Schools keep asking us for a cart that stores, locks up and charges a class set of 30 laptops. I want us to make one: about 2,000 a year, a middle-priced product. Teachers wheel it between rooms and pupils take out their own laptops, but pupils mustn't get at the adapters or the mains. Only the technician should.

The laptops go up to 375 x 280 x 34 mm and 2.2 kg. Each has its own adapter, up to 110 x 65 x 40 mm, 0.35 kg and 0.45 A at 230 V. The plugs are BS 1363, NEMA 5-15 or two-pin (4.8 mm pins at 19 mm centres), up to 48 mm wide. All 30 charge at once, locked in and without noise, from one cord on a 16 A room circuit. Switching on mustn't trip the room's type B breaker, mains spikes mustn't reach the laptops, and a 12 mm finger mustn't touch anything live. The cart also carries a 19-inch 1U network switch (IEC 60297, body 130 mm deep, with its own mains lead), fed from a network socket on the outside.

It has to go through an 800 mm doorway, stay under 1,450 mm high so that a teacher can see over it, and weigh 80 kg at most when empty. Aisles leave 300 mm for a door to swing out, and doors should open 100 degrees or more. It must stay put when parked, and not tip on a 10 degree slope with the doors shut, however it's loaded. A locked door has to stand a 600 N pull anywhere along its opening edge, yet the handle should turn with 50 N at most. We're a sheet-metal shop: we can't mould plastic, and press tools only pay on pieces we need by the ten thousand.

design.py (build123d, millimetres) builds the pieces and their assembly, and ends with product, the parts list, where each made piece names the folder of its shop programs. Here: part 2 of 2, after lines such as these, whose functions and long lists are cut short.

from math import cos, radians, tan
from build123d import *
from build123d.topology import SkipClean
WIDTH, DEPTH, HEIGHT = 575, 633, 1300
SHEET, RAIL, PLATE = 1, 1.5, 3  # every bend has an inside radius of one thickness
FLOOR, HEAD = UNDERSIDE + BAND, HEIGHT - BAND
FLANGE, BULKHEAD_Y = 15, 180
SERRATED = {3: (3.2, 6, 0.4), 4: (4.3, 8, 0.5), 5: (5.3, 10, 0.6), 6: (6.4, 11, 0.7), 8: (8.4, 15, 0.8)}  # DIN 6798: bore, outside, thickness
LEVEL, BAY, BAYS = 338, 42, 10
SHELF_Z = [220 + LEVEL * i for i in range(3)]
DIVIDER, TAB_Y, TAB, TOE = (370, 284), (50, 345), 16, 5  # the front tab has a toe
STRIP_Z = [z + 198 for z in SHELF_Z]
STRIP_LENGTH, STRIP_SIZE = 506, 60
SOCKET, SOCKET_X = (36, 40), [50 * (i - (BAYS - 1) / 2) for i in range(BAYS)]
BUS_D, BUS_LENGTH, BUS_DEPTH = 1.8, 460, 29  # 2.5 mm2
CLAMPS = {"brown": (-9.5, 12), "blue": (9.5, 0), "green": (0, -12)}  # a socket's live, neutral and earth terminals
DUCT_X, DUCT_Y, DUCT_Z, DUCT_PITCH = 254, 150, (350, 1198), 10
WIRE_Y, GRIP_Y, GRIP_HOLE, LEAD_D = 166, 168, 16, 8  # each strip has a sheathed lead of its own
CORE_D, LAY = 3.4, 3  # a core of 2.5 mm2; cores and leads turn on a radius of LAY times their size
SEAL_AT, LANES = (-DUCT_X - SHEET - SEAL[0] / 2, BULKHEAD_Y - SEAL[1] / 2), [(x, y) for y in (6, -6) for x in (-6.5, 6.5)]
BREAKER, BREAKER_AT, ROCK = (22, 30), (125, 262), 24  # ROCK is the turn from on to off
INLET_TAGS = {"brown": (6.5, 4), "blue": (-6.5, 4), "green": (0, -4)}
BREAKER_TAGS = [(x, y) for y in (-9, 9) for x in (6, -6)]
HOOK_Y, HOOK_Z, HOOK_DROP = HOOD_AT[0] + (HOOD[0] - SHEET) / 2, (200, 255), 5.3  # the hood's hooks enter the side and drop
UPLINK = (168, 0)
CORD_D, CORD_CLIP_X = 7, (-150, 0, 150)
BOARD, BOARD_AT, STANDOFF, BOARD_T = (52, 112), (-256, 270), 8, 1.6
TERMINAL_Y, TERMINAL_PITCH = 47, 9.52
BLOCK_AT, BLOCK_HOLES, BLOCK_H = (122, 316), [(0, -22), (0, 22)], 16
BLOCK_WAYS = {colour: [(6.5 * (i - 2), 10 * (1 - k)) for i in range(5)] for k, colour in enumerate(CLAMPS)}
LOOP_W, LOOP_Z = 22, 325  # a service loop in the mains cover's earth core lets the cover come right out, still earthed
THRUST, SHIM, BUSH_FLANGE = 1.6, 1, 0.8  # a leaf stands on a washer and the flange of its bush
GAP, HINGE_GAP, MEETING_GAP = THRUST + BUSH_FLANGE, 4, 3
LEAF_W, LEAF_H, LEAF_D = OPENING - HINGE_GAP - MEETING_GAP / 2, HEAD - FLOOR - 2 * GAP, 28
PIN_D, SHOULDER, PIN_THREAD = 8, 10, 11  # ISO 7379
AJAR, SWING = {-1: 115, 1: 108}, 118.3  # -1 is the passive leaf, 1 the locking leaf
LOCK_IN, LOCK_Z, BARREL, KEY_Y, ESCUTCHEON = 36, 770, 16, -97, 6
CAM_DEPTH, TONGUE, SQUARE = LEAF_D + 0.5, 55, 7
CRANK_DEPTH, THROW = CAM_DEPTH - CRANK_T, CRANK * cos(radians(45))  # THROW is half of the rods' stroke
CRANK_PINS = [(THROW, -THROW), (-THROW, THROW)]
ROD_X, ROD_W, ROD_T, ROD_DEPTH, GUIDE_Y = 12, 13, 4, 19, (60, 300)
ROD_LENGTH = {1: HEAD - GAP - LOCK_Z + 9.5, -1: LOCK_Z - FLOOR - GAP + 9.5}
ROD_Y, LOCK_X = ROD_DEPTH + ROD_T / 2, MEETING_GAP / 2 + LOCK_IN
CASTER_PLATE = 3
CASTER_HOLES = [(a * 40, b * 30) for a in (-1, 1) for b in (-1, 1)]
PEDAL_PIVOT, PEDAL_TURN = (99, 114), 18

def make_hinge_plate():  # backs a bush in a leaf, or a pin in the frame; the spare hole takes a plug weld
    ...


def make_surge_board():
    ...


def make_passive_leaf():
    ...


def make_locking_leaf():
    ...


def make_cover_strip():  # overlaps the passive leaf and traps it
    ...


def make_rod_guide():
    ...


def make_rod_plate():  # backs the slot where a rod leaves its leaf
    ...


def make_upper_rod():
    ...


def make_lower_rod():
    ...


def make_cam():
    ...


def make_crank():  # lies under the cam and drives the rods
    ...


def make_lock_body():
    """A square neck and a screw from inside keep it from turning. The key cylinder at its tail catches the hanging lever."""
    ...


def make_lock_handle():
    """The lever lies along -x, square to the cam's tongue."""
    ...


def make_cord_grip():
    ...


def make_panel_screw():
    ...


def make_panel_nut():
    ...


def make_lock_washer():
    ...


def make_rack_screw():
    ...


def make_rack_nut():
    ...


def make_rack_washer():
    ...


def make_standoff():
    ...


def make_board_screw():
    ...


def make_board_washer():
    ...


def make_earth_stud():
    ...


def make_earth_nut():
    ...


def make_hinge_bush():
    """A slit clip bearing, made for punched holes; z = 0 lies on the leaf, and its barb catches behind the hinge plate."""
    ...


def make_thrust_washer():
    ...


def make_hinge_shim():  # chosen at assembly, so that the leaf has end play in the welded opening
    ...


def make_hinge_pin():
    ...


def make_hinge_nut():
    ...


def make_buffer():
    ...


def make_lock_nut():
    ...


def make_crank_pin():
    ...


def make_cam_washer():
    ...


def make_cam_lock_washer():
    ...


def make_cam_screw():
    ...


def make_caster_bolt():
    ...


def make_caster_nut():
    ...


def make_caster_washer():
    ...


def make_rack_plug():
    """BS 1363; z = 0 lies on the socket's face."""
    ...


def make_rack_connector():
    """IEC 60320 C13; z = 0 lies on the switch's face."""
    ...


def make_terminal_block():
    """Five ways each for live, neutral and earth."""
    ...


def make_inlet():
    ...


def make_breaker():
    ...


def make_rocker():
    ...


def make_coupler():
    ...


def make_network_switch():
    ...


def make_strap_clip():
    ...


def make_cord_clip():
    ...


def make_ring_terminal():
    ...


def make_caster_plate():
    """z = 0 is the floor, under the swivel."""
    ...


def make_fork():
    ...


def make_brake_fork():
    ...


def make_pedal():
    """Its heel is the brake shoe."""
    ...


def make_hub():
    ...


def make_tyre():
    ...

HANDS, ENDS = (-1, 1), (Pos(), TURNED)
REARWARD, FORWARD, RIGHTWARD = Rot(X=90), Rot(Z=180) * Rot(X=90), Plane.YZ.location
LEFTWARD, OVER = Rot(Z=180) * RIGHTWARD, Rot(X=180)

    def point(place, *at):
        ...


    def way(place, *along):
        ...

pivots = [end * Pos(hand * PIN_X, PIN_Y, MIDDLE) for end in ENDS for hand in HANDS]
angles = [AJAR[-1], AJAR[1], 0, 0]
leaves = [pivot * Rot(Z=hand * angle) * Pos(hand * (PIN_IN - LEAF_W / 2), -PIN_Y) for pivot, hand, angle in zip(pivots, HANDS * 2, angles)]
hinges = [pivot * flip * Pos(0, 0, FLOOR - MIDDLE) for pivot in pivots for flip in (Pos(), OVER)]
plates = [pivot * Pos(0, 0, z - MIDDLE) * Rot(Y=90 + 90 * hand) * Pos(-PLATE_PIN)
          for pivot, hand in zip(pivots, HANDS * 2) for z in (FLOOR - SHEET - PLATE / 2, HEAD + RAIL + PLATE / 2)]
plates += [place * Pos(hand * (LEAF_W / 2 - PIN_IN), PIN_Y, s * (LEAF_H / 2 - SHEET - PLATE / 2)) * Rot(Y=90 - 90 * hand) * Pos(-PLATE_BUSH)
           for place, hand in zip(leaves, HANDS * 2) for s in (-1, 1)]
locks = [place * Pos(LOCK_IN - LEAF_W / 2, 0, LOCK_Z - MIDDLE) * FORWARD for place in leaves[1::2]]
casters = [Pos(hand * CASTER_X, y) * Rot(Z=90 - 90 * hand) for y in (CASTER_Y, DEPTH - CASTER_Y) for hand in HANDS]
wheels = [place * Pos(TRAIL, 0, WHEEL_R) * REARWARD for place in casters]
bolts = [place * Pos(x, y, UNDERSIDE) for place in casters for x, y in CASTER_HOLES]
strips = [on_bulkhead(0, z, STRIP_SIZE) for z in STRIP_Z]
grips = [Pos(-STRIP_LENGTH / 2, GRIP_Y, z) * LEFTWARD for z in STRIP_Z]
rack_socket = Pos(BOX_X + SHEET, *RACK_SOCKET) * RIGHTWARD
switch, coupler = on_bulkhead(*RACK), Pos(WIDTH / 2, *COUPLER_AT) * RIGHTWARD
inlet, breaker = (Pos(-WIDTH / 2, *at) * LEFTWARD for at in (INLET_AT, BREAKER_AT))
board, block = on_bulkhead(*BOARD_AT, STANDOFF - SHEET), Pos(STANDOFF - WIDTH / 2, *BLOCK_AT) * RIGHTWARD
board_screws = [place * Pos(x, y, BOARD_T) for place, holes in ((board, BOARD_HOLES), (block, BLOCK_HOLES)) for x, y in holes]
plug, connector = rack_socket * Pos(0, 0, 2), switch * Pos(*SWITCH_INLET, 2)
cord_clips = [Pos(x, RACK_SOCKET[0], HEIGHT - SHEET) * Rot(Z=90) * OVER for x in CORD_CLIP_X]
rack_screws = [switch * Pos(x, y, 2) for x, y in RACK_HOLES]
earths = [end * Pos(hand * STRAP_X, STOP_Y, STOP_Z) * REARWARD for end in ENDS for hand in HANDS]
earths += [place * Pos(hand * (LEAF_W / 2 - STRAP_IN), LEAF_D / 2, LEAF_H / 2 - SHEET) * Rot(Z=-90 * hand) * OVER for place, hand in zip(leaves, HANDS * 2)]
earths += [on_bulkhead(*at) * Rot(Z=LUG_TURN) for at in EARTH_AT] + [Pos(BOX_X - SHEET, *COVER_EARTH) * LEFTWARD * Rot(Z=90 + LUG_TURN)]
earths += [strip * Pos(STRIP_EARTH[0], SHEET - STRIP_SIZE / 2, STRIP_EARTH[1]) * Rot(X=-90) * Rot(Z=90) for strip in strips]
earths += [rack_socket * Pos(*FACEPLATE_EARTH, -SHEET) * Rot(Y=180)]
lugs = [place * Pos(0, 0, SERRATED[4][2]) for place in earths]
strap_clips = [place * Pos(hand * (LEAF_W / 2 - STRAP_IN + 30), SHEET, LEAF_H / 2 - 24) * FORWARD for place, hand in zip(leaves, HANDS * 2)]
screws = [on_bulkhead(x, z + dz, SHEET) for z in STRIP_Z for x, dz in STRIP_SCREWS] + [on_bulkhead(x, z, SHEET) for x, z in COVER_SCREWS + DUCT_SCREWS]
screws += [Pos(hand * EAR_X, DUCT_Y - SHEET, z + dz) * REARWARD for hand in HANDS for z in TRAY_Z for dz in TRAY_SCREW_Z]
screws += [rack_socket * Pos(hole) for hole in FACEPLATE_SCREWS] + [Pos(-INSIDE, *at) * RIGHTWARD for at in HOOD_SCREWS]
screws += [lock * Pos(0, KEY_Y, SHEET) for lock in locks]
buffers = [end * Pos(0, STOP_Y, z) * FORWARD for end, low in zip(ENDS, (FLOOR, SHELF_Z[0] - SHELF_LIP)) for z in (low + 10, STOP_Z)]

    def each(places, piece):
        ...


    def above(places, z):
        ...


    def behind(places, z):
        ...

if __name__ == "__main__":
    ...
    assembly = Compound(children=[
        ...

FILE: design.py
        *each(grips, make_cord_grip()),  # Cord grip
        *each(above(screws, SERRATED[4][2]), make_panel_screw()),  # Panel screw
        *each(behind(screws[:-2], 2 * SHEET), make_panel_nut()),  # Panel nut
        inlet * make_inlet(),  # Inlet-1
        breaker * make_breaker(),  # Breaker-1
        breaker * Rot(X=-ROCK / 2) * make_rocker(),  # Breaker rocker-1
        board * make_surge_board(),  # Surge board-1
        block * make_terminal_block(),  # Terminal block-1
        *each(above(board_screws, -BOARD_T - STANDOFF), make_standoff()),  # Standoff
        *each(board_screws, make_board_washer()),  # Board washer
        *each(above(board_screws, SERRATED[3][2]), make_board_screw()),  # Board screw
        *each(above(earths[:4], -RAIL) + above(earths[4:], -SHEET), make_earth_stud()),  # Earth stud
        *each(earths + screws, make_lock_washer()),  # Lock washer
        *each(lugs, make_ring_terminal()),  # Ring terminal
        *each(above(lugs, 0.8), make_earth_nut()),  # Earth nut
        *each(strap_clips, make_strap_clip()),  # Strap clip
        coupler * make_coupler(),  # Network coupler-1
        switch * make_network_switch(),  # Network switch-1
        plug * make_rack_plug(),  # Rack plug-1
        connector * make_rack_connector(),  # Rack connector-1
        *each(cord_clips, make_cord_clip()),  # Cord clip
        *each(behind(rack_screws, 2 + SHEET), make_rack_nut()),  # Rack nut
        *each(rack_screws, make_rack_washer()),  # Rack washer
        *each(above(rack_screws, SERRATED[6][2]), make_rack_screw()),  # Rack screw
        *each(leaves[0::2], make_passive_leaf()),  # Passive leaf
        *each(leaves[1::2], make_locking_leaf()),  # Locking leaf
        *each([place * Pos(-LEAF_W / 2 - 1, 0) * REARWARD for place in leaves[1::2]], make_cover_strip()),  # Cover strip
        *each(plates, make_hinge_plate()),  # Hinge plate
        *each(above(hinges, GAP), make_hinge_bush()),  # Hinge bush
        *each(hinges[::2], make_thrust_washer()),  # Thrust washer
        *each(above(hinges[1::2], THRUST - SHIM), make_hinge_shim()),  # Hinge shim
        *each(hinges, make_hinge_pin()),  # Hinge pin
        *each([place * Pos(0, 0, -t - PLATE) * OVER for place, t in zip(hinges, (SHEET, RAIL) * 4)], make_hinge_nut()),  # Hinge nut
        *each(buffers, make_buffer()),  # Buffer
        *each(locks, make_lock_body()),  # Lock body
        *each(locks, make_lock_handle()),  # Lock handle
        *each(above(locks, SHEET), make_lock_nut()),  # Lock nut
        *each(above(locks, CRANK_DEPTH), make_crank()),  # Crank
        *each([lock * Pos(x, y, CAM_DEPTH - 10) for lock in locks for x, y in CRANK_PINS], make_crank_pin()),  # Crank pin
        *each(above(locks, CAM_DEPTH), make_cam()),  # Cam
        *each(above(locks, CAM_DEPTH + PLATE), make_cam_washer()),  # Cam washer
        *each(above(locks, CAM_DEPTH + PLATE + 1), make_cam_lock_washer()),  # Cam lock washer
        *each(above(locks, CAM_DEPTH + PLATE + 1 + SERRATED[5][2]), make_cam_screw()),  # Cam screw
        *each([lock * Pos(ROD_X, -THROW, ROD_DEPTH) for lock in locks], make_upper_rod()),  # Upper rod
        *each([lock * Rot(Z=180) * Pos(ROD_X, -THROW, ROD_DEPTH) for lock in locks], make_lower_rod()),  # Lower rod
        *each([lock * Rot(Z=turn) * Pos(ROD_X, y) for lock in locks for turn in (0, 180) for y in GUIDE_Y], make_rod_guide()),  # Rod guide
        *each([place * Pos(LOCK_IN - LEAF_W / 2 - s * ROD_X, ROD_Y, s * (LEAF_H / 2 - SHEET - PLATE / 2)) for place in leaves[1::2] for s in (-1, 1)], make_rod_plate()),  # Rod plate
        *each(casters, make_caster_plate()),  # Caster plate
        *each(casters[:2], make_fork()),  # Fork
        *each(casters[2:], make_brake_fork()),  # Brake fork
        *each(casters[2:], make_pedal()),  # Pedal
        *each(wheels, make_hub()),  # Hub
        *each(wheels, make_tyre()),  # Tyre
        *each(behind(bolts, CASTER_PLATE), make_caster_washer()),  # Caster washer
        *each(behind(bolts, CASTER_PLATE + SERRATED[8][2]), make_caster_bolt()),  # Caster bolt
        *each(above(bolts, PLATE), make_caster_nut()),  # Caster nut
    ])

    def names(piece, *numbers):
        return [f"{piece}-{n}" for n in numbers]

    def span(piece, count, first=1):
        return names(piece, *range(first, first + count))

    def put(copies, direction, travel):
        return {"put": copies, "from": direction, "travel": travel}

    def lead(copies, *moves):
        """Comes in by several straight moves, given from its place outward."""
        return {"put": copies, "path": moves}

    def fit(copies, place, travel):
        """Comes in along the z axis of its place, or against it if travel is negative."""
        return put(copies, way(place, 0, 0, 1 if travel > 0 else -1), abs(travel))

    def built(name, direction, travel, *steps):
        """Built aside, then put in as one."""
        return [{"group": name, "steps": list(steps)}, put(["@" + name], direction, travel)]

    def join(kind, copies, *others):
        return [[copy, other, kind] for copy in copies for other in others]

    def hinge(name, on, place, axis, **more):
        return {"name": name, "type": "hinge", "on": on, "moves": name, "at": point(place, 0, 0, 0), "axis": way(place, *axis), **more}

    def wire(colour, *points, d):
        return {"d": d, "finish": f"{colour} plastic", "through": [["frame", list(p)] for p in points]}

    def laid(colour, *corners, d=CORE_D):
        """A cable that runs straight from corner to corner, and rounds each of them."""
        run = FilletPolyline(*map(Vector, corners), radius=LAY * d).wire()
        steps = round(run.length / d)
        return wire(colour, *[run @ (i / steps) for i in range(steps + 1)], d=d)

    def earthing(*numbers):
        """The washers, lugs and nuts of these earth points, in the order in which they go on."""
        return [names(piece, *numbers) for piece in ("Lock washer", "Ring terminal", "Earth nut")]

    def fixing(first, count, *moves):
        """Panel screws and their washers."""
        return [lead(parts, *moves or [(0, -200, 0)]) for parts in (span("Lock washer", count, len(earths) + first), span("Panel screw", count, first))]

    def thread(d, pitch, start, end, male=False, y=0):
        return [{"male": male, "d": d, "pitch": pitch, "from": [0, y, start], "to": [0, y, end]}]

    def made(name, finish, material="steel DC01"):
        return {"folder": name.lower().replace(" ", "_"), "material": material, "finish": finish}

    BLACK, PLASTIC, ZINC = "#2a2a2a paint", "#303030 plastic", "zinc steel"

    CASTER, GREY = "swivel caster 127 mm 100 kg, front pair with brake", "#8c8c8c paint"
    LOCK, SWITCH = "quarter-turn lever handle with key cylinder and a detent at each end", "thermal rocker circuit breaker, 2-pole, 250 V 16 A"
    pieces = {name: made(name, BLACK) for name in (
        "Base", "Top", "Left side", "Right side", "Bulkhead", "Lintel", "Lead rail", "Door stop", "Shelf", "Shelf stiffener", "Left upright", "Right upright",
        "Rack socket box", "Floor lip", "Mains cover", "Mains hood", "Tray", "Strip housing", "Passive leaf", "Locking leaf", "Cover strip", "Rod guide", "Divider", "Faceplate")}
    pieces |= {name: made(name, BLACK, "mild steel S235") for name in ("Caster beam", "Anchor", "Cord hook", "Hinge plate", "Rod plate")}
    pieces |= {name: made(name, ZINC, "mild steel S235") for name in ("Cam", "Upper rod", "Lower rod")}
    pieces |= {name: {"bought": f"serrated lock washer DIN 6798 M{d}", "material": "spring steel", "finish": ZINC}
               for name, d in (("Board washer", 3), ("Lock washer", 4), ("Cam lock washer", 5), ("Rack washer", 6), ("Caster washer", 8))}
    pieces |= {name: {"bought": f"weld nut DIN 928 M{d}", "material": "mild steel S235", "finish": BLACK, "threads": thread(d, pitch, 0, height)}
               for name, d, pitch, height in (("Rack nut", 6, 1, 5), ("Hinge nut", 6, 1, 5), ("Caster nut", 8, 1.25, 6.5))}
    pieces |= {
        "Duct seal": made("Duct seal", "black rubber", "rubber CR"),
        "Crank": made("Crank", ZINC, "structural steel S355"),
        "Bus wire": made("Bus wire", "copper", "copper"),
        "Surge board": made("Surge board", "green", "FR4"),
        "Socket": {"bought": "snap-in universal socket module 250 V 16 A, shuttered, with a screw terminal and a bus wire spring clip on each pole", "finish": PLASTIC, "grams": 25},
        "Terminal block": {"bought": "terminal block, 3 poles of 5 push-in ways, 450 V 32 A", "finish": "grey plastic", "grams": 25},
        "Rack plug": {"bought": "moulded plug BS 1363, fused 3 A, of the switch's lead", "finish": PLASTIC, "grams": 45},
        "Rack connector": {"bought": "moulded connector IEC 60320 C13 of the switch's lead, with a spring clip contact for each pin", "finish": PLASTIC, "grams": 25},
        "Buffer": {"bought": "self-adhesive rubber pad 24 x 12 x 6, 40 Shore A", "material": "rubber EPDM", "finish": "black rubber"},
        "Inlet": {"bought": "snap-in mains inlet IEC 60320 C20 250 V 16 A", "finish": PLASTIC, "grams": 20},
        "Breaker": {"bought": SWITCH, "finish": PLASTIC, "grams": 30},
        "Breaker rocker": {"bought": SWITCH, "finish": "red plastic", "grams": 3},
        "Network coupler": {"bought": "snap-in RJ45 coupler", "finish": PLASTIC, "grams": 8},
        "Network switch": {"bought": "19-inch 1U network switch", "finish": BLACK, "grams": 2000},
        "Lead clip": {"bought": "push-in sprung cable clip for leads of 3 to 4.5 mm", "material": "PA6", "finish": PLASTIC},
        "Strap clip": {"bought": "self-adhesive cable clip", "material": "PA6", "finish": PLASTIC},
        "Cord clip": {"bought": "self-adhesive cable clip for 7 mm cord", "material": "PA6", "finish": PLASTIC},
        "Cord grip": {"bought": "snap-in strain relief bush for 8 mm cord", "material": "PA6", "finish": PLASTIC},
        "Ring terminal": {"bought": "crimp ring terminal M4", "material": "copper", "finish": ZINC},
        "Hinge bush": {"bought": "nylon clip bearing 8 x 9 x 4", "material": "PA6", "finish": PLASTIC},
        "Hinge shim": {"bought": "shim washer DIN 988 8 x 14 x 1", "material": "steel DC01", "finish": ZINC},
        "Hinge pin": {"bought": "shoulder screw ISO 7379 8 x 10, M6, with locking patch", "material": "alloy steel 42CrMo4", "finish": "blackened steel",
                      "threads": thread(6, 1, 0, -PIN_THREAD, True)},
        "Lock body": {"bought": LOCK, "material": "zinc", "finish": "chrome", "threads": thread(BARREL, 1.5, SHEET, 18, True) + thread(4, 0.7, 0, -ESCUTCHEON, y=KEY_Y)},
        "Lock handle": {"bought": LOCK, "material": "zinc", "finish": "chrome", "threads": thread(5, 0.8, CAM_DEPTH + PLATE - 0.8, CAM_DEPTH - 10)},
        "Lock nut": {"bought": "thin nut ISO 8675 M16 x 1.5", "material": "mild steel S235", "finish": ZINC, "threads": thread(BARREL, 1.5, 0, 8)},  # set with thread locker
        "Caster plate": {"bought": CASTER, "finish": GREY, "grams": 250},
        "Fork": {"bought": CASTER, "finish": GREY, "grams": 400},
        "Brake fork": {"bought": CASTER, "finish": GREY, "grams": 450},
        "Pedal": {"bought": CASTER, "finish": GREY, "grams": 100},
        "Hub": {"bought": CASTER, "finish": "#dcdcdc paint", "grams": 200},
        "Tyre": {"bought": CASTER, "material": "rubber", "finish": "black rubber"},
        "Panel screw": {"bought": "ISO7380 M4x6", "finish": "blackened steel"},
        "Rack screw": {"bought": "ISO7380 M6x10", "finish": "blackened steel"},
        "Panel nut": {"bought": "CLINCH M4"}, "Earth stud": {"bought": "STUD M4x10"}, "Earth nut": {"bought": "ISO10511 M4"},
        "Standoff": {"bought": "STANDOFF M3x8"}, "Board screw": {"bought": "ISO7045 M3x6"},

        "Crank pin": {"bought": "ISO2338 5x10"}, "Cam washer": {"bought": "ISO7089 M5"}, "Thrust washer": {"bought": "NYLON M8"},
        "Cam screw": {"bought": "ISO4017 M5x12"}, "Caster bolt": {"bought": "ISO4017 M8x16"}}
    X, Y, Z, LEFT, BACK, BELOW = [1, 0, 0], [0, 1, 0], [0, 0, 1], [-1, 0, 0], [0, -1, 0], [0, 0, -1]
    SIDES = ["Left side-1", "Right side-1"]
    OUT = (90, 0, 0), (0, 0, 65), (0, -200, 0)  # out of the mains corner
    UNDER = (0, 0, -45), (0, -200, 0)  # out under the lintel
    bodies, joints, loops, cables = {"frame": []}, [], [], []

    # The shell is spot-welded at laps and MIG-stitched at edges, its square nuts are projection-welded, and then it is powder coated.
    # Panel nuts, studs and standoffs are self-clinching: pressing makes the sheet flow into a groove in their shanks
    clinched = span("Panel nut", 23) + span("Standoff", 4) + span("Earth stud", 3, 9)
    joins = join("weld", ["Base-1", "Top-1", "Bulkhead-1", *span("Shelf", 3)], *SIDES)
    joins += join("weld", [*span("Caster beam", 2), "Anchor-1", "Door stop-1", "Floor lip-1", "Bulkhead-1", *names("Hinge plate", 1, 3, 5, 7)], "Base-1")
    joins += join("weld", ["Lintel-1", "Lead rail-1", "Bulkhead-1"], "Top-1") + [[f"Hinge nut-{n}", f"Hinge plate-{n}", "weld"] for n in range(1, 9)]
    joins += join("weld", [*span("Shelf", 3), "Right upright-1", "Rack socket box-1", *span("Rack nut", 4)], "Bulkhead-1") + join("press", clinched, "Bulkhead-1")
    joins += join("weld", ["Cord hook-1"], SIDES[0]) + join("weld", ["Right upright-1"], SIDES[1])
    order = [{"put": ["Base-1"]}, put(names("Hinge plate", 1, 3, 5, 7), BELOW, 30), put(names("Hinge nut", 1, 3, 5, 7), BELOW, 30), put(["Anchor-1"], BELOW, 60)]
    order += [put(["Door stop-1", "Floor lip-1"], Z, 80)]
    for n in (1, 2):
        nuts = span("Caster nut", 8, 8 * n - 7)
        joins += join("weld", nuts, f"Caster beam-{n}")
        order += built(f"beam {n}", BELOW, 70, {"put": [f"Caster beam-{n}"]}, put(nuts, Z, 30))
    order += built("bulkhead", Z, 80, {"put": ["Bulkhead-1"]}, put(span("Rack nut", 4) + clinched, Y, 30))
    for n in (1, 2, 3):
        joins += join("weld", [f"Shelf stiffener-{n}"], f"Shelf-{n}")
        order += built(f"shelf {n}", Y, 460, {"put": [f"Shelf-{n}"]}, put([f"Shelf stiffener-{n}"], BELOW, 30))
    for piece, direction, travel, inserts, behind_it in (("Right upright", BACK, 200, span("Panel nut", 4, 28), Y), ("Rack socket box", BACK, 200, span("Panel nut", 2, 32), LEFT),
                                                         ("Left side", LEFT, 50, span("Standoff", 2, 5), LEFT)):
        joins += join("press", inserts, f"{piece}-1")
        order += built(piece.lower(), direction, travel, {"put": [f"{piece}-1"]}, put(inserts, behind_it, 70))
    order += [put(SIDES[1:], X, 50), put(["Cord hook-1"], LEFT, 60)]
    roof = [{"put": ["Top-1"]}]
    for n, rail in enumerate(["Lintel-1", "Lead rail-1"]):
        backs, nuts, studs = names("Hinge plate", 4 * n + 2, 4 * n + 4), names("Hinge nut", 4 * n + 2, 4 * n + 4), span("Earth stud", 2, 2 * n + 1)
        joins += join("weld", backs, rail) + join("press", studs, rail)
        roof += built(rail[:-2].lower(), BELOW, 40, {"put": [rail]}, put(backs, Z, 30), put(nuts, Z, 30), fit(studs, earths[2 * n], -30))
    order += built("roof", Z, 100, *roof)

    # Casters; the front pair has brakes.
    for n, place in enumerate(casters, 1):
        swivel, wheel, pedal = f"swivel {n}", f"wheel {n}", f"pedal {n}"
        bodies |= {swivel: [f"Fork-{n}" if n < 3 else f"Brake fork-{n - 2}"], wheel: [f"Hub-{n}", f"Tyre-{n}"]}
        joints += [hinge(swivel, "frame", place * Pos(0, 0, 149), Z), hinge(wheel, swivel, Pos(wheels[n - 1].position), Y)]
        if n > 2:
            bodies[pedal] = [f"Pedal-{n - 2}"]
            joints += [hinge(pedal, swivel, place * Pos(PEDAL_PIVOT[0], 0, PEDAL_PIVOT[1]), Y, range=[0, PEDAL_TURN], holds_by=bodies[pedal] + bodies[swivel])]
        order += [put([f"Caster plate-{n}", *bodies[swivel], *bodies[wheel], *bodies.get(pedal, [])], BELOW, 60)]
        order += [lead(names(piece, 4 * n - 3 + k, 4 * n - 1 + k), (0, 0, -20), way(place, 0, y, 0), (0, 0, -160))
                  for piece in ("Caster washer", "Caster bolt") for k, (_, y) in enumerate(CASTER_HOLES[:2])]

    # Laptop bays. The lead clips sit behind the lips, so that each lead hangs down in front of its laptop.
    for level, (holder, z) in enumerate(zip(["Shelf-2", "Shelf-3", "Lead rail-1"], SHELF_Z)):
        dividers, clips = span("Divider", BAYS + 1, level * (BAYS + 1) + 1), span("Lead clip", BAYS, level * BAYS + 1)
        joins += join("snap", clips, holder) + join("rests", dividers, f"Shelf-{level + 1}")
        toe = {"at": [0, BULKHEAD_Y + SHEET + DIVIDER[0], z], "axis": LEFT, "angle": 0.55}
        order += [lead(dividers, (0, -TOE, 0), (0, 0, 4.3), (0, 470, 0)) | {"turn": toe}, lead(clips, (0, -15, 0), (0, 0, -20), (0, 80, 0))]
    joins += [[f"Buffer-{n}", holder, "glue"] for n, holder in enumerate(["Door stop-1", "Lintel-1", "Shelf-1", "Lead rail-1"], 1)]
    order += [put(span("Buffer", 2, 3), Y, 60), put(span("Buffer", 2), BACK, 50)]

    # Mains. Strips and faceplate are wired and tested on the bench; their leads are laid in the open corner, and the left upright and the mains cover go on last.
    bodies["breaker"] = ["Breaker rocker-1"]
    joints += [hinge("breaker", "frame", breaker, X, range=[0, ROCK], holds_by=["Breaker rocker-1", "Breaker-1"])]
    joins += join("snap", ["Inlet-1", "Breaker-1"], SIDES[0]) + join("snap", ["Network coupler-1"], SIDES[1])
    order += [put(parts, BACK, 200) for parts in earthing(1, 2)] + [put(parts, Y, 50) for parts in earthing(3, 4)]
    order += [lead(parts, (0, -28, 0), *OUT) for parts in (*earthing(9, 10, 11), ["Surge board-1"], span("Board washer", 4), span("Board screw", 4))]
    order += [lead(parts, *OUT) for parts in (["Terminal block-1"], span("Board washer", 2, 5), span("Board screw", 2, 5))]
    order += [put(["Inlet-1"], LEFT, 50), put(["Breaker-1", "Breaker rocker-1"], LEFT, 50)]
    for n in (1, 2, 3):
        housing, stud, grip = f"Strip housing-{n}", f"Earth stud-{12 + n}", f"Cord grip-{n}"
        sockets, bus = span("Socket", BAYS, BAYS * (n - 1) + 1), span("Bus wire", 3, 3 * n - 2)
        joins += join("press", [stud], housing) + join("snap", [*sockets, grip], housing) + join("clamp", bus, *sockets)
        earth = [put([stud], BELOW, 30), *[lead(parts, (0, 0, 15), (0, 50, 0)) for parts in earthing(12 + n)]]
        order += built(f"strip {n}", BACK, 200, {"put": [housing]}, *earth, put(sockets, BACK, 40), put(bus, Y, 50), put([grip], LEFT, 30))
    joins += join("press", ["Earth stud-16"], "Faceplate-1") + join("snap", ["Socket-31"], "Faceplate-1") + join("glue", ["Duct seal-1"], "Bulkhead-1")
    order += [{"group": "faceplate", "steps": [{"put": ["Faceplate-1"]}, put(["Earth stud-16"], X, 30), *[put(parts, LEFT, 30) for parts in earthing(16)], put(["Socket-31"], X, 50)]}]
    order += [lead(["@faceplate"], (50, 0, 0), *UNDER), *fixing(32, 2, (50, 0, 0), *UNDER), *fixing(1, 18), lead(["Duct seal-1"], (0, -70, 0), *OUT)]
    joins += join("press", ["Earth stud-12"], "Mains cover-1") + join("press", span("Panel nut", 4, 24), "Left upright-1")
    order += [{"group": "mains cover", "steps": [{"put": ["Mains cover-1"]}, put(["Earth stud-12"], X, 30), *[put(parts, LEFT, 70) for parts in earthing(12)]]}]
    order += [{"group": "left upright", "steps": [{"put": ["Left upright-1"]}, put(span("Panel nut", 4, 24), Y, 40)]}]
    order += [lead(["@mains cover"], (0, -70, 0), (0, 0, 65), (50, 0, 0), (0, -150, 0)), lead(["@left upright"], (0, -70, 0), (50, 0, 0), (0, -150, 0))]
    order += [*fixing(19, 5), put(span("Tray", 2), BACK, 200), *fixing(24, 8)]

    # The mains hood is hooked into the left side from outside, and screwed on from inside
    hood_nuts = span("Panel nut", 2, 34)
    joins += join("press", hood_nuts, "Mains hood-1")
    order += [{"group": "mains hood", "steps": [{"put": ["Mains hood-1"]}, lead(hood_nuts, (-10, 0, 0), (0, 30, 0), (80, 0, 0))]}]
    order += [lead(["@mains hood"], (0, 0, HOOK_DROP), (-100, 0, 0)), *fixing(34, 2, (50, 0, 0), (0, -200, 0))]

    # Inlet, breaker, surge board with its soft start, and terminal block are linked by 2.5 mm2 cores
    crimps = [[point(lug, 0, y, 2.5) for y in (-17, -7)] for lug in lugs]  # a core runs through the barrel

    def entry(colour, n, reach):
        """A core's end in a way of the block, and its first corner."""
        return [point(block, *BLOCK_WAYS[colour][n], BLOCK_H + z) for z in (-8, reach)]

    for k, colour in enumerate(("brown", "blue")):
        (x, y), (pole, low), (_, high), pad = INLET_TAGS[colour], BREAKER_TAGS[k], BREAKER_TAGS[k + 2], (0.5 - k) * TERMINAL_PITCH
        cables += [laid(colour, point(inlet, x, y, -29), point(inlet, x, y, -45), point(breaker, pole, low, -45), point(breaker, pole, low, -33))]
        cables += [laid(colour, point(breaker, pole, high, -33), point(breaker, pole, high, -47), point(board, pad, -TERMINAL_Y - 18, 28),
                        point(board, pad, -TERMINAL_Y - 18, 5), point(board, pad, -TERMINAL_Y, 5))]
        cables += [laid(colour, *entry(colour, 0, 28 - 4 * k), point(board, pad, TERMINAL_Y + 16, 5), point(board, pad, TERMINAL_Y, 5))]
    x, y, z = point(lugs[11], 0, -40, 2.5)
    service_loop = [crimps[11][1], (x, y, z), (x, y, LOOP_Z), (x, y - LOOP_W, LOOP_Z)]  # stands against the inside of the mains cover
    earth_runs = [[point(inlet, *INLET_TAGS["green"], z) for z in (-29, -40)], entry("green", 0, 26), service_loop]
    for (*start, drop), lug in zip(earth_runs, lugs[8:]):  # each drops, runs back just above the floor and turns up into its lug
        cables += [laid("green", *start, drop, (*drop[:2], FLOOR + 5), *[point(lug, 0, y, 2.5) for y in (-27, -7)])]

    # From the terminal block a sheathed lead of 3 x 1.5 mm2 runs up the duct to each strip and to the rack socket
    # A strip's lead moves out to the side wall, and sweeps from there across the duct into its grip; the second passes behind the first.
    wall, back = -STRIP_LENGTH / 2 - 4 - LAY * LEAD_D, BULKHEAD_Y - LEAD_D / 2
    outlets = [strip * Pos(SOCKET_X[0], 0) for strip in strips] + [rack_socket]
    for n, (lane, outlet) in enumerate(zip(LANES, outlets), 1):
        x, y = Vector(SEAL_AT).X + lane[0], Vector(SEAL_AT).Y + lane[1]
        sheath = [(x, y, DUCT_Z[0] - 6)]
        if n == 2:
            sheath += [(x, y, DUCT_Z[0] + 12), (x, back, DUCT_Z[0] + 40)]
        if n <= len(strips):
            z = STRIP_Z[n - 1]
            sheath += [(*sheath[-1][:2], z - 60), (wall, GRIP_Y, z - 32), (wall, GRIP_Y, z), point(grips[n - 1], 0, 0, -8)]
        else:
            sheath += [(x, y, DUCT_Z[1] - 5), (SEAL_AT[0], WIRE_Y - 12, DUCT_Z[1] + 25)]
        cables += [laid("black", *sheath, d=LEAD_D)]
        for colour, (u, v) in CLAMPS.items():
            tip, corner = entry(colour, n, 15)
            cables += [laid(colour, tip, corner, (corner[0], y - 9, DUCT_Z[0] - 15), (x, y, DUCT_Z[0] - 15), sheath[0], d=2.8)]
            cables += [wire(colour, sheath[-1], point(outlet, u, v, -BUS_DEPTH - 12), point(outlet, u, v, -BUS_DEPTH - 2), d=2.8)]
    for crimp, outlet in zip(crimps[12:], [strip * Pos(SOCKET_X[2], 0) for strip in strips] + [rack_socket]):
        cables += [wire("green", *crimp[::-1], *[point(outlet, *CLAMPS["green"], -BUS_DEPTH - z) for z in (12, 2)], d=2.8)]

    # The network switch is plugged into the rack socket by its own lead, which is clipped under the roof
    joins += join("clamp", ["Rack plug-1"], "Socket-31") + join("clamp", ["Rack connector-1"], "Network switch-1") + join("glue", span("Cord clip", 3), "Top-1")
    rack = [lead(span("Cord clip", 3), *UNDER), lead(["Network switch-1"], (0, -135, 0), *UNDER)]
    rack += [lead(span(piece, 4), (0, -60, 0), *UNDER) for piece in ("Rack washer", "Rack screw")]
    order += rack + [lead(["Rack plug-1"], (30, 0, 0), *UNDER), lead(["Rack connector-1"], (0, -30, 0), *UNDER), put(["Network coupler-1"], X, 50)]
    tail, clipped = point(plug, 0, 23, 10), point(cord_clips[-1], 0, 25, CORD_D / 2 + 2)
    cables += [laid("black", tail, (*tail[:2], clipped[2]), clipped, *[point(connector, 0, 0, z) for z in (55, 34)], d=CORD_D)]
    cables += [wire("grey", point(coupler, 0, 0, -17), point(coupler, 0, 0, -55), point(switch, *UPLINK, 45), point(switch, *UPLINK, -11), d=5)]  # patch lead, plugged in at both ends

    # Leaves. An open lock has its lever level and its tongue down. A quarter turn down, home to the key cylinder, swings the tongue behind the passive leaf and throws both rods.
    for i, (pivot, hand, angle) in enumerate(zip(pivots, HANDS * 2, angles)):
        n, end = i // 2 + 1, ("rear", "front")[i // 2]
        name, copy = (f"{end} passive leaf", f"Passive leaf-{n}") if hand < 0 else (f"{end} locking leaf", f"Locking leaf-{n}")
        backs, bushes, pins = span("Hinge plate", 2, 2 * i + 9), span("Hinge bush", 2, 2 * i + 1), span("Hinge pin", 2, 2 * i + 1)
        stud, clip, inside = f"Earth stud-{i + 5}", f"Strap clip-{i + 1}", way(leaves[i], *Y)
        bodies[name] = [copy, *backs, *bushes, stud, clip, *sum(earthing(i + 5), [])]
        joints += [hinge(name, "frame", pivot, (0, 0, hand), range=[-angle, SWING - angle], holds_by="hand", **({"after": {"front locking leaf": 90}} if i == 2 else {}))]
        joins += join("weld", backs, copy) + join("press", [stud], copy) + join("glue", [clip], copy)
        joins += join("snap", bushes, copy) + [[*pair, "snap"] for pair in zip(bushes, backs)]
        steps = [{"put": [copy]}, put(backs, inside, 40), put([stud], Z, 20)]
        if hand > 0:
            lock, handle, guides, dowels = locks[n - 1], f"{end} lock", span("Rod guide", 4, 4 * n - 3), span("Crank pin", 2, 2 * n - 1)
            stack = [f"{piece}-{n}" for piece in ("Cam", "Cam washer", "Cam lock washer", "Cam screw")]
            welded, tail = [*span("Rod plate", 2, 2 * n - 1), *guides], [f"Lock washer-{len(earths) + 35 + n}", f"Panel screw-{35 + n}"]
            bodies[name] += [f"Cover strip-{n}", f"Lock body-{n}", f"Lock nut-{n}", *welded, *tail]
            bodies[handle] = [f"Lock handle-{n}", f"Crank-{n}", *dowels, *stack]
            joints += [hinge(handle, name, lock, Z, range=[0, 90], holds_by=[f"Lock handle-{n}", f"Lock body-{n}"])]
            joins += join("weld", [f"Cover strip-{n}", *welded], copy) + join("press", dowels, f"Crank-{n}")
            steps += [fit([f"Cover strip-{n}"], lock, -20), fit(welded, lock, 40), fit([f"Lock body-{n}", f"Lock handle-{n}"], lock, -50)]
            steps += [fit([part], lock, 40) for part in (f"Lock nut-{n}", *tail)]
            for s, piece, pin in zip((1, -1), ("Upper rod", "Lower rod"), CRANK_PINS):
                bolt = f"{end} {piece.lower()}"
                bodies[bolt] = [f"{piece}-{n}"]
                joints += [{"name": bolt, "type": "slide", "on": name, "moves": bolt, "at": point(lock, *pin, ROD_Y), "axis": [0, 0, s], "range": [0, 2 * THROW]}]
                loops += [{"between": [bolt, handle], "type": "slot", "at": point(lock, *pin, ROD_Y), "axis": way(lock, *Z), "along": way(lock, *X)}]
                steps += [put(bodies[bolt], [0, 0, s], ROD_LENGTH[s] + 20)]
            steps += built(f"{end} crank", inside, 30, {"put": [f"Crank-{n}"]}, fit(dowels, lock, -20)) + [fit([part], lock, 20) for part in stack]
        steps += [put(bushes[:1], BELOW, 20), put(bushes[1:], Z, 20), *[lead(parts, (0, 0, -15), way(leaves[i], 0, 40, 0)) for parts in earthing(i + 5)], put([clip], inside, 40)]
        outside = (BACK, Y)[i // 2]
        order += [put([f"Thrust washer-{i + 1}"], outside, 40), *built(name, outside, 80, *steps), put([f"Hinge shim-{i + 1}"], outside, 40)]
        order += [put([pin], [0, 0, s], 30) for pin, s in zip(pins, (1, -1))]  # every leaf is swung open while its pins go in
        strap = [[name, p] for p in (*crimps[i + 4][::-1], point(strap_clips[i], 0, 5, 4), point(strap_clips[i], 0, -5, 4), point(strap_clips[i], 0, -55, 9))]
        cables += [{"d": 4, "finish": "green plastic", "through": strap + [["frame", p] for p in (point(earths[i], 0, -75, 8), *crimps[i])]}]  # hangs in a slack loop

    product = {
        "name": "Charging cart for 30 laptops", "yearly": 2000,
        "pieces": pieces, "bodies": bodies, "joins": joins, "joints": joints, "loops": loops, "cables": cables, "order": order,
        "bends": [[f"Buffer-{n}", f"{piece}-{(n + 1) // 2}"] for n in (1, 2, 3, 4) for piece in ("Passive leaf", "Locking leaf")],
        "rolls": {"along": X, "wheels": [[f"wheel {n}", f"Tyre-{n}"] for n in (1, 2, 3, 4)]},
        "carries": [{"on": [shelf], "newtons": 250} for shelf in span("Shelf", 3)] + [{"on": [tray], "newtons": 40} for tray in span("Tray", 2)],
        "show": [{"move": {"rear passive leaf": -AJAR[-1]}, "seconds": 1}, {"move": {"rear locking leaf": -AJAR[1]}, "seconds": 1},
                 {"move": {"rear lock": 90}, "seconds": 0.7}, {"move": {"roll": 300}, "seconds": 1.3},
                 {"move": {"pedal 3": PEDAL_TURN, "pedal 4": PEDAL_TURN}, "seconds": 0.4},
                 {"move": {"front locking leaf": 110}, "seconds": 0.9}, {"move": {"front passive leaf": 110}, "seconds": 0.9}],
        "spec": {"size": [None, None, HEIGHT], "grams": 70200, "volts": 230, "watts": 3680, "ip": 20, "mates": [["Bulkhead-1", "rack 19"]],
                 "work": [{"drive": "front lock", "by": "hand", "out": "front upper rod", "travel": 20, "newtons": 60}]},
    }
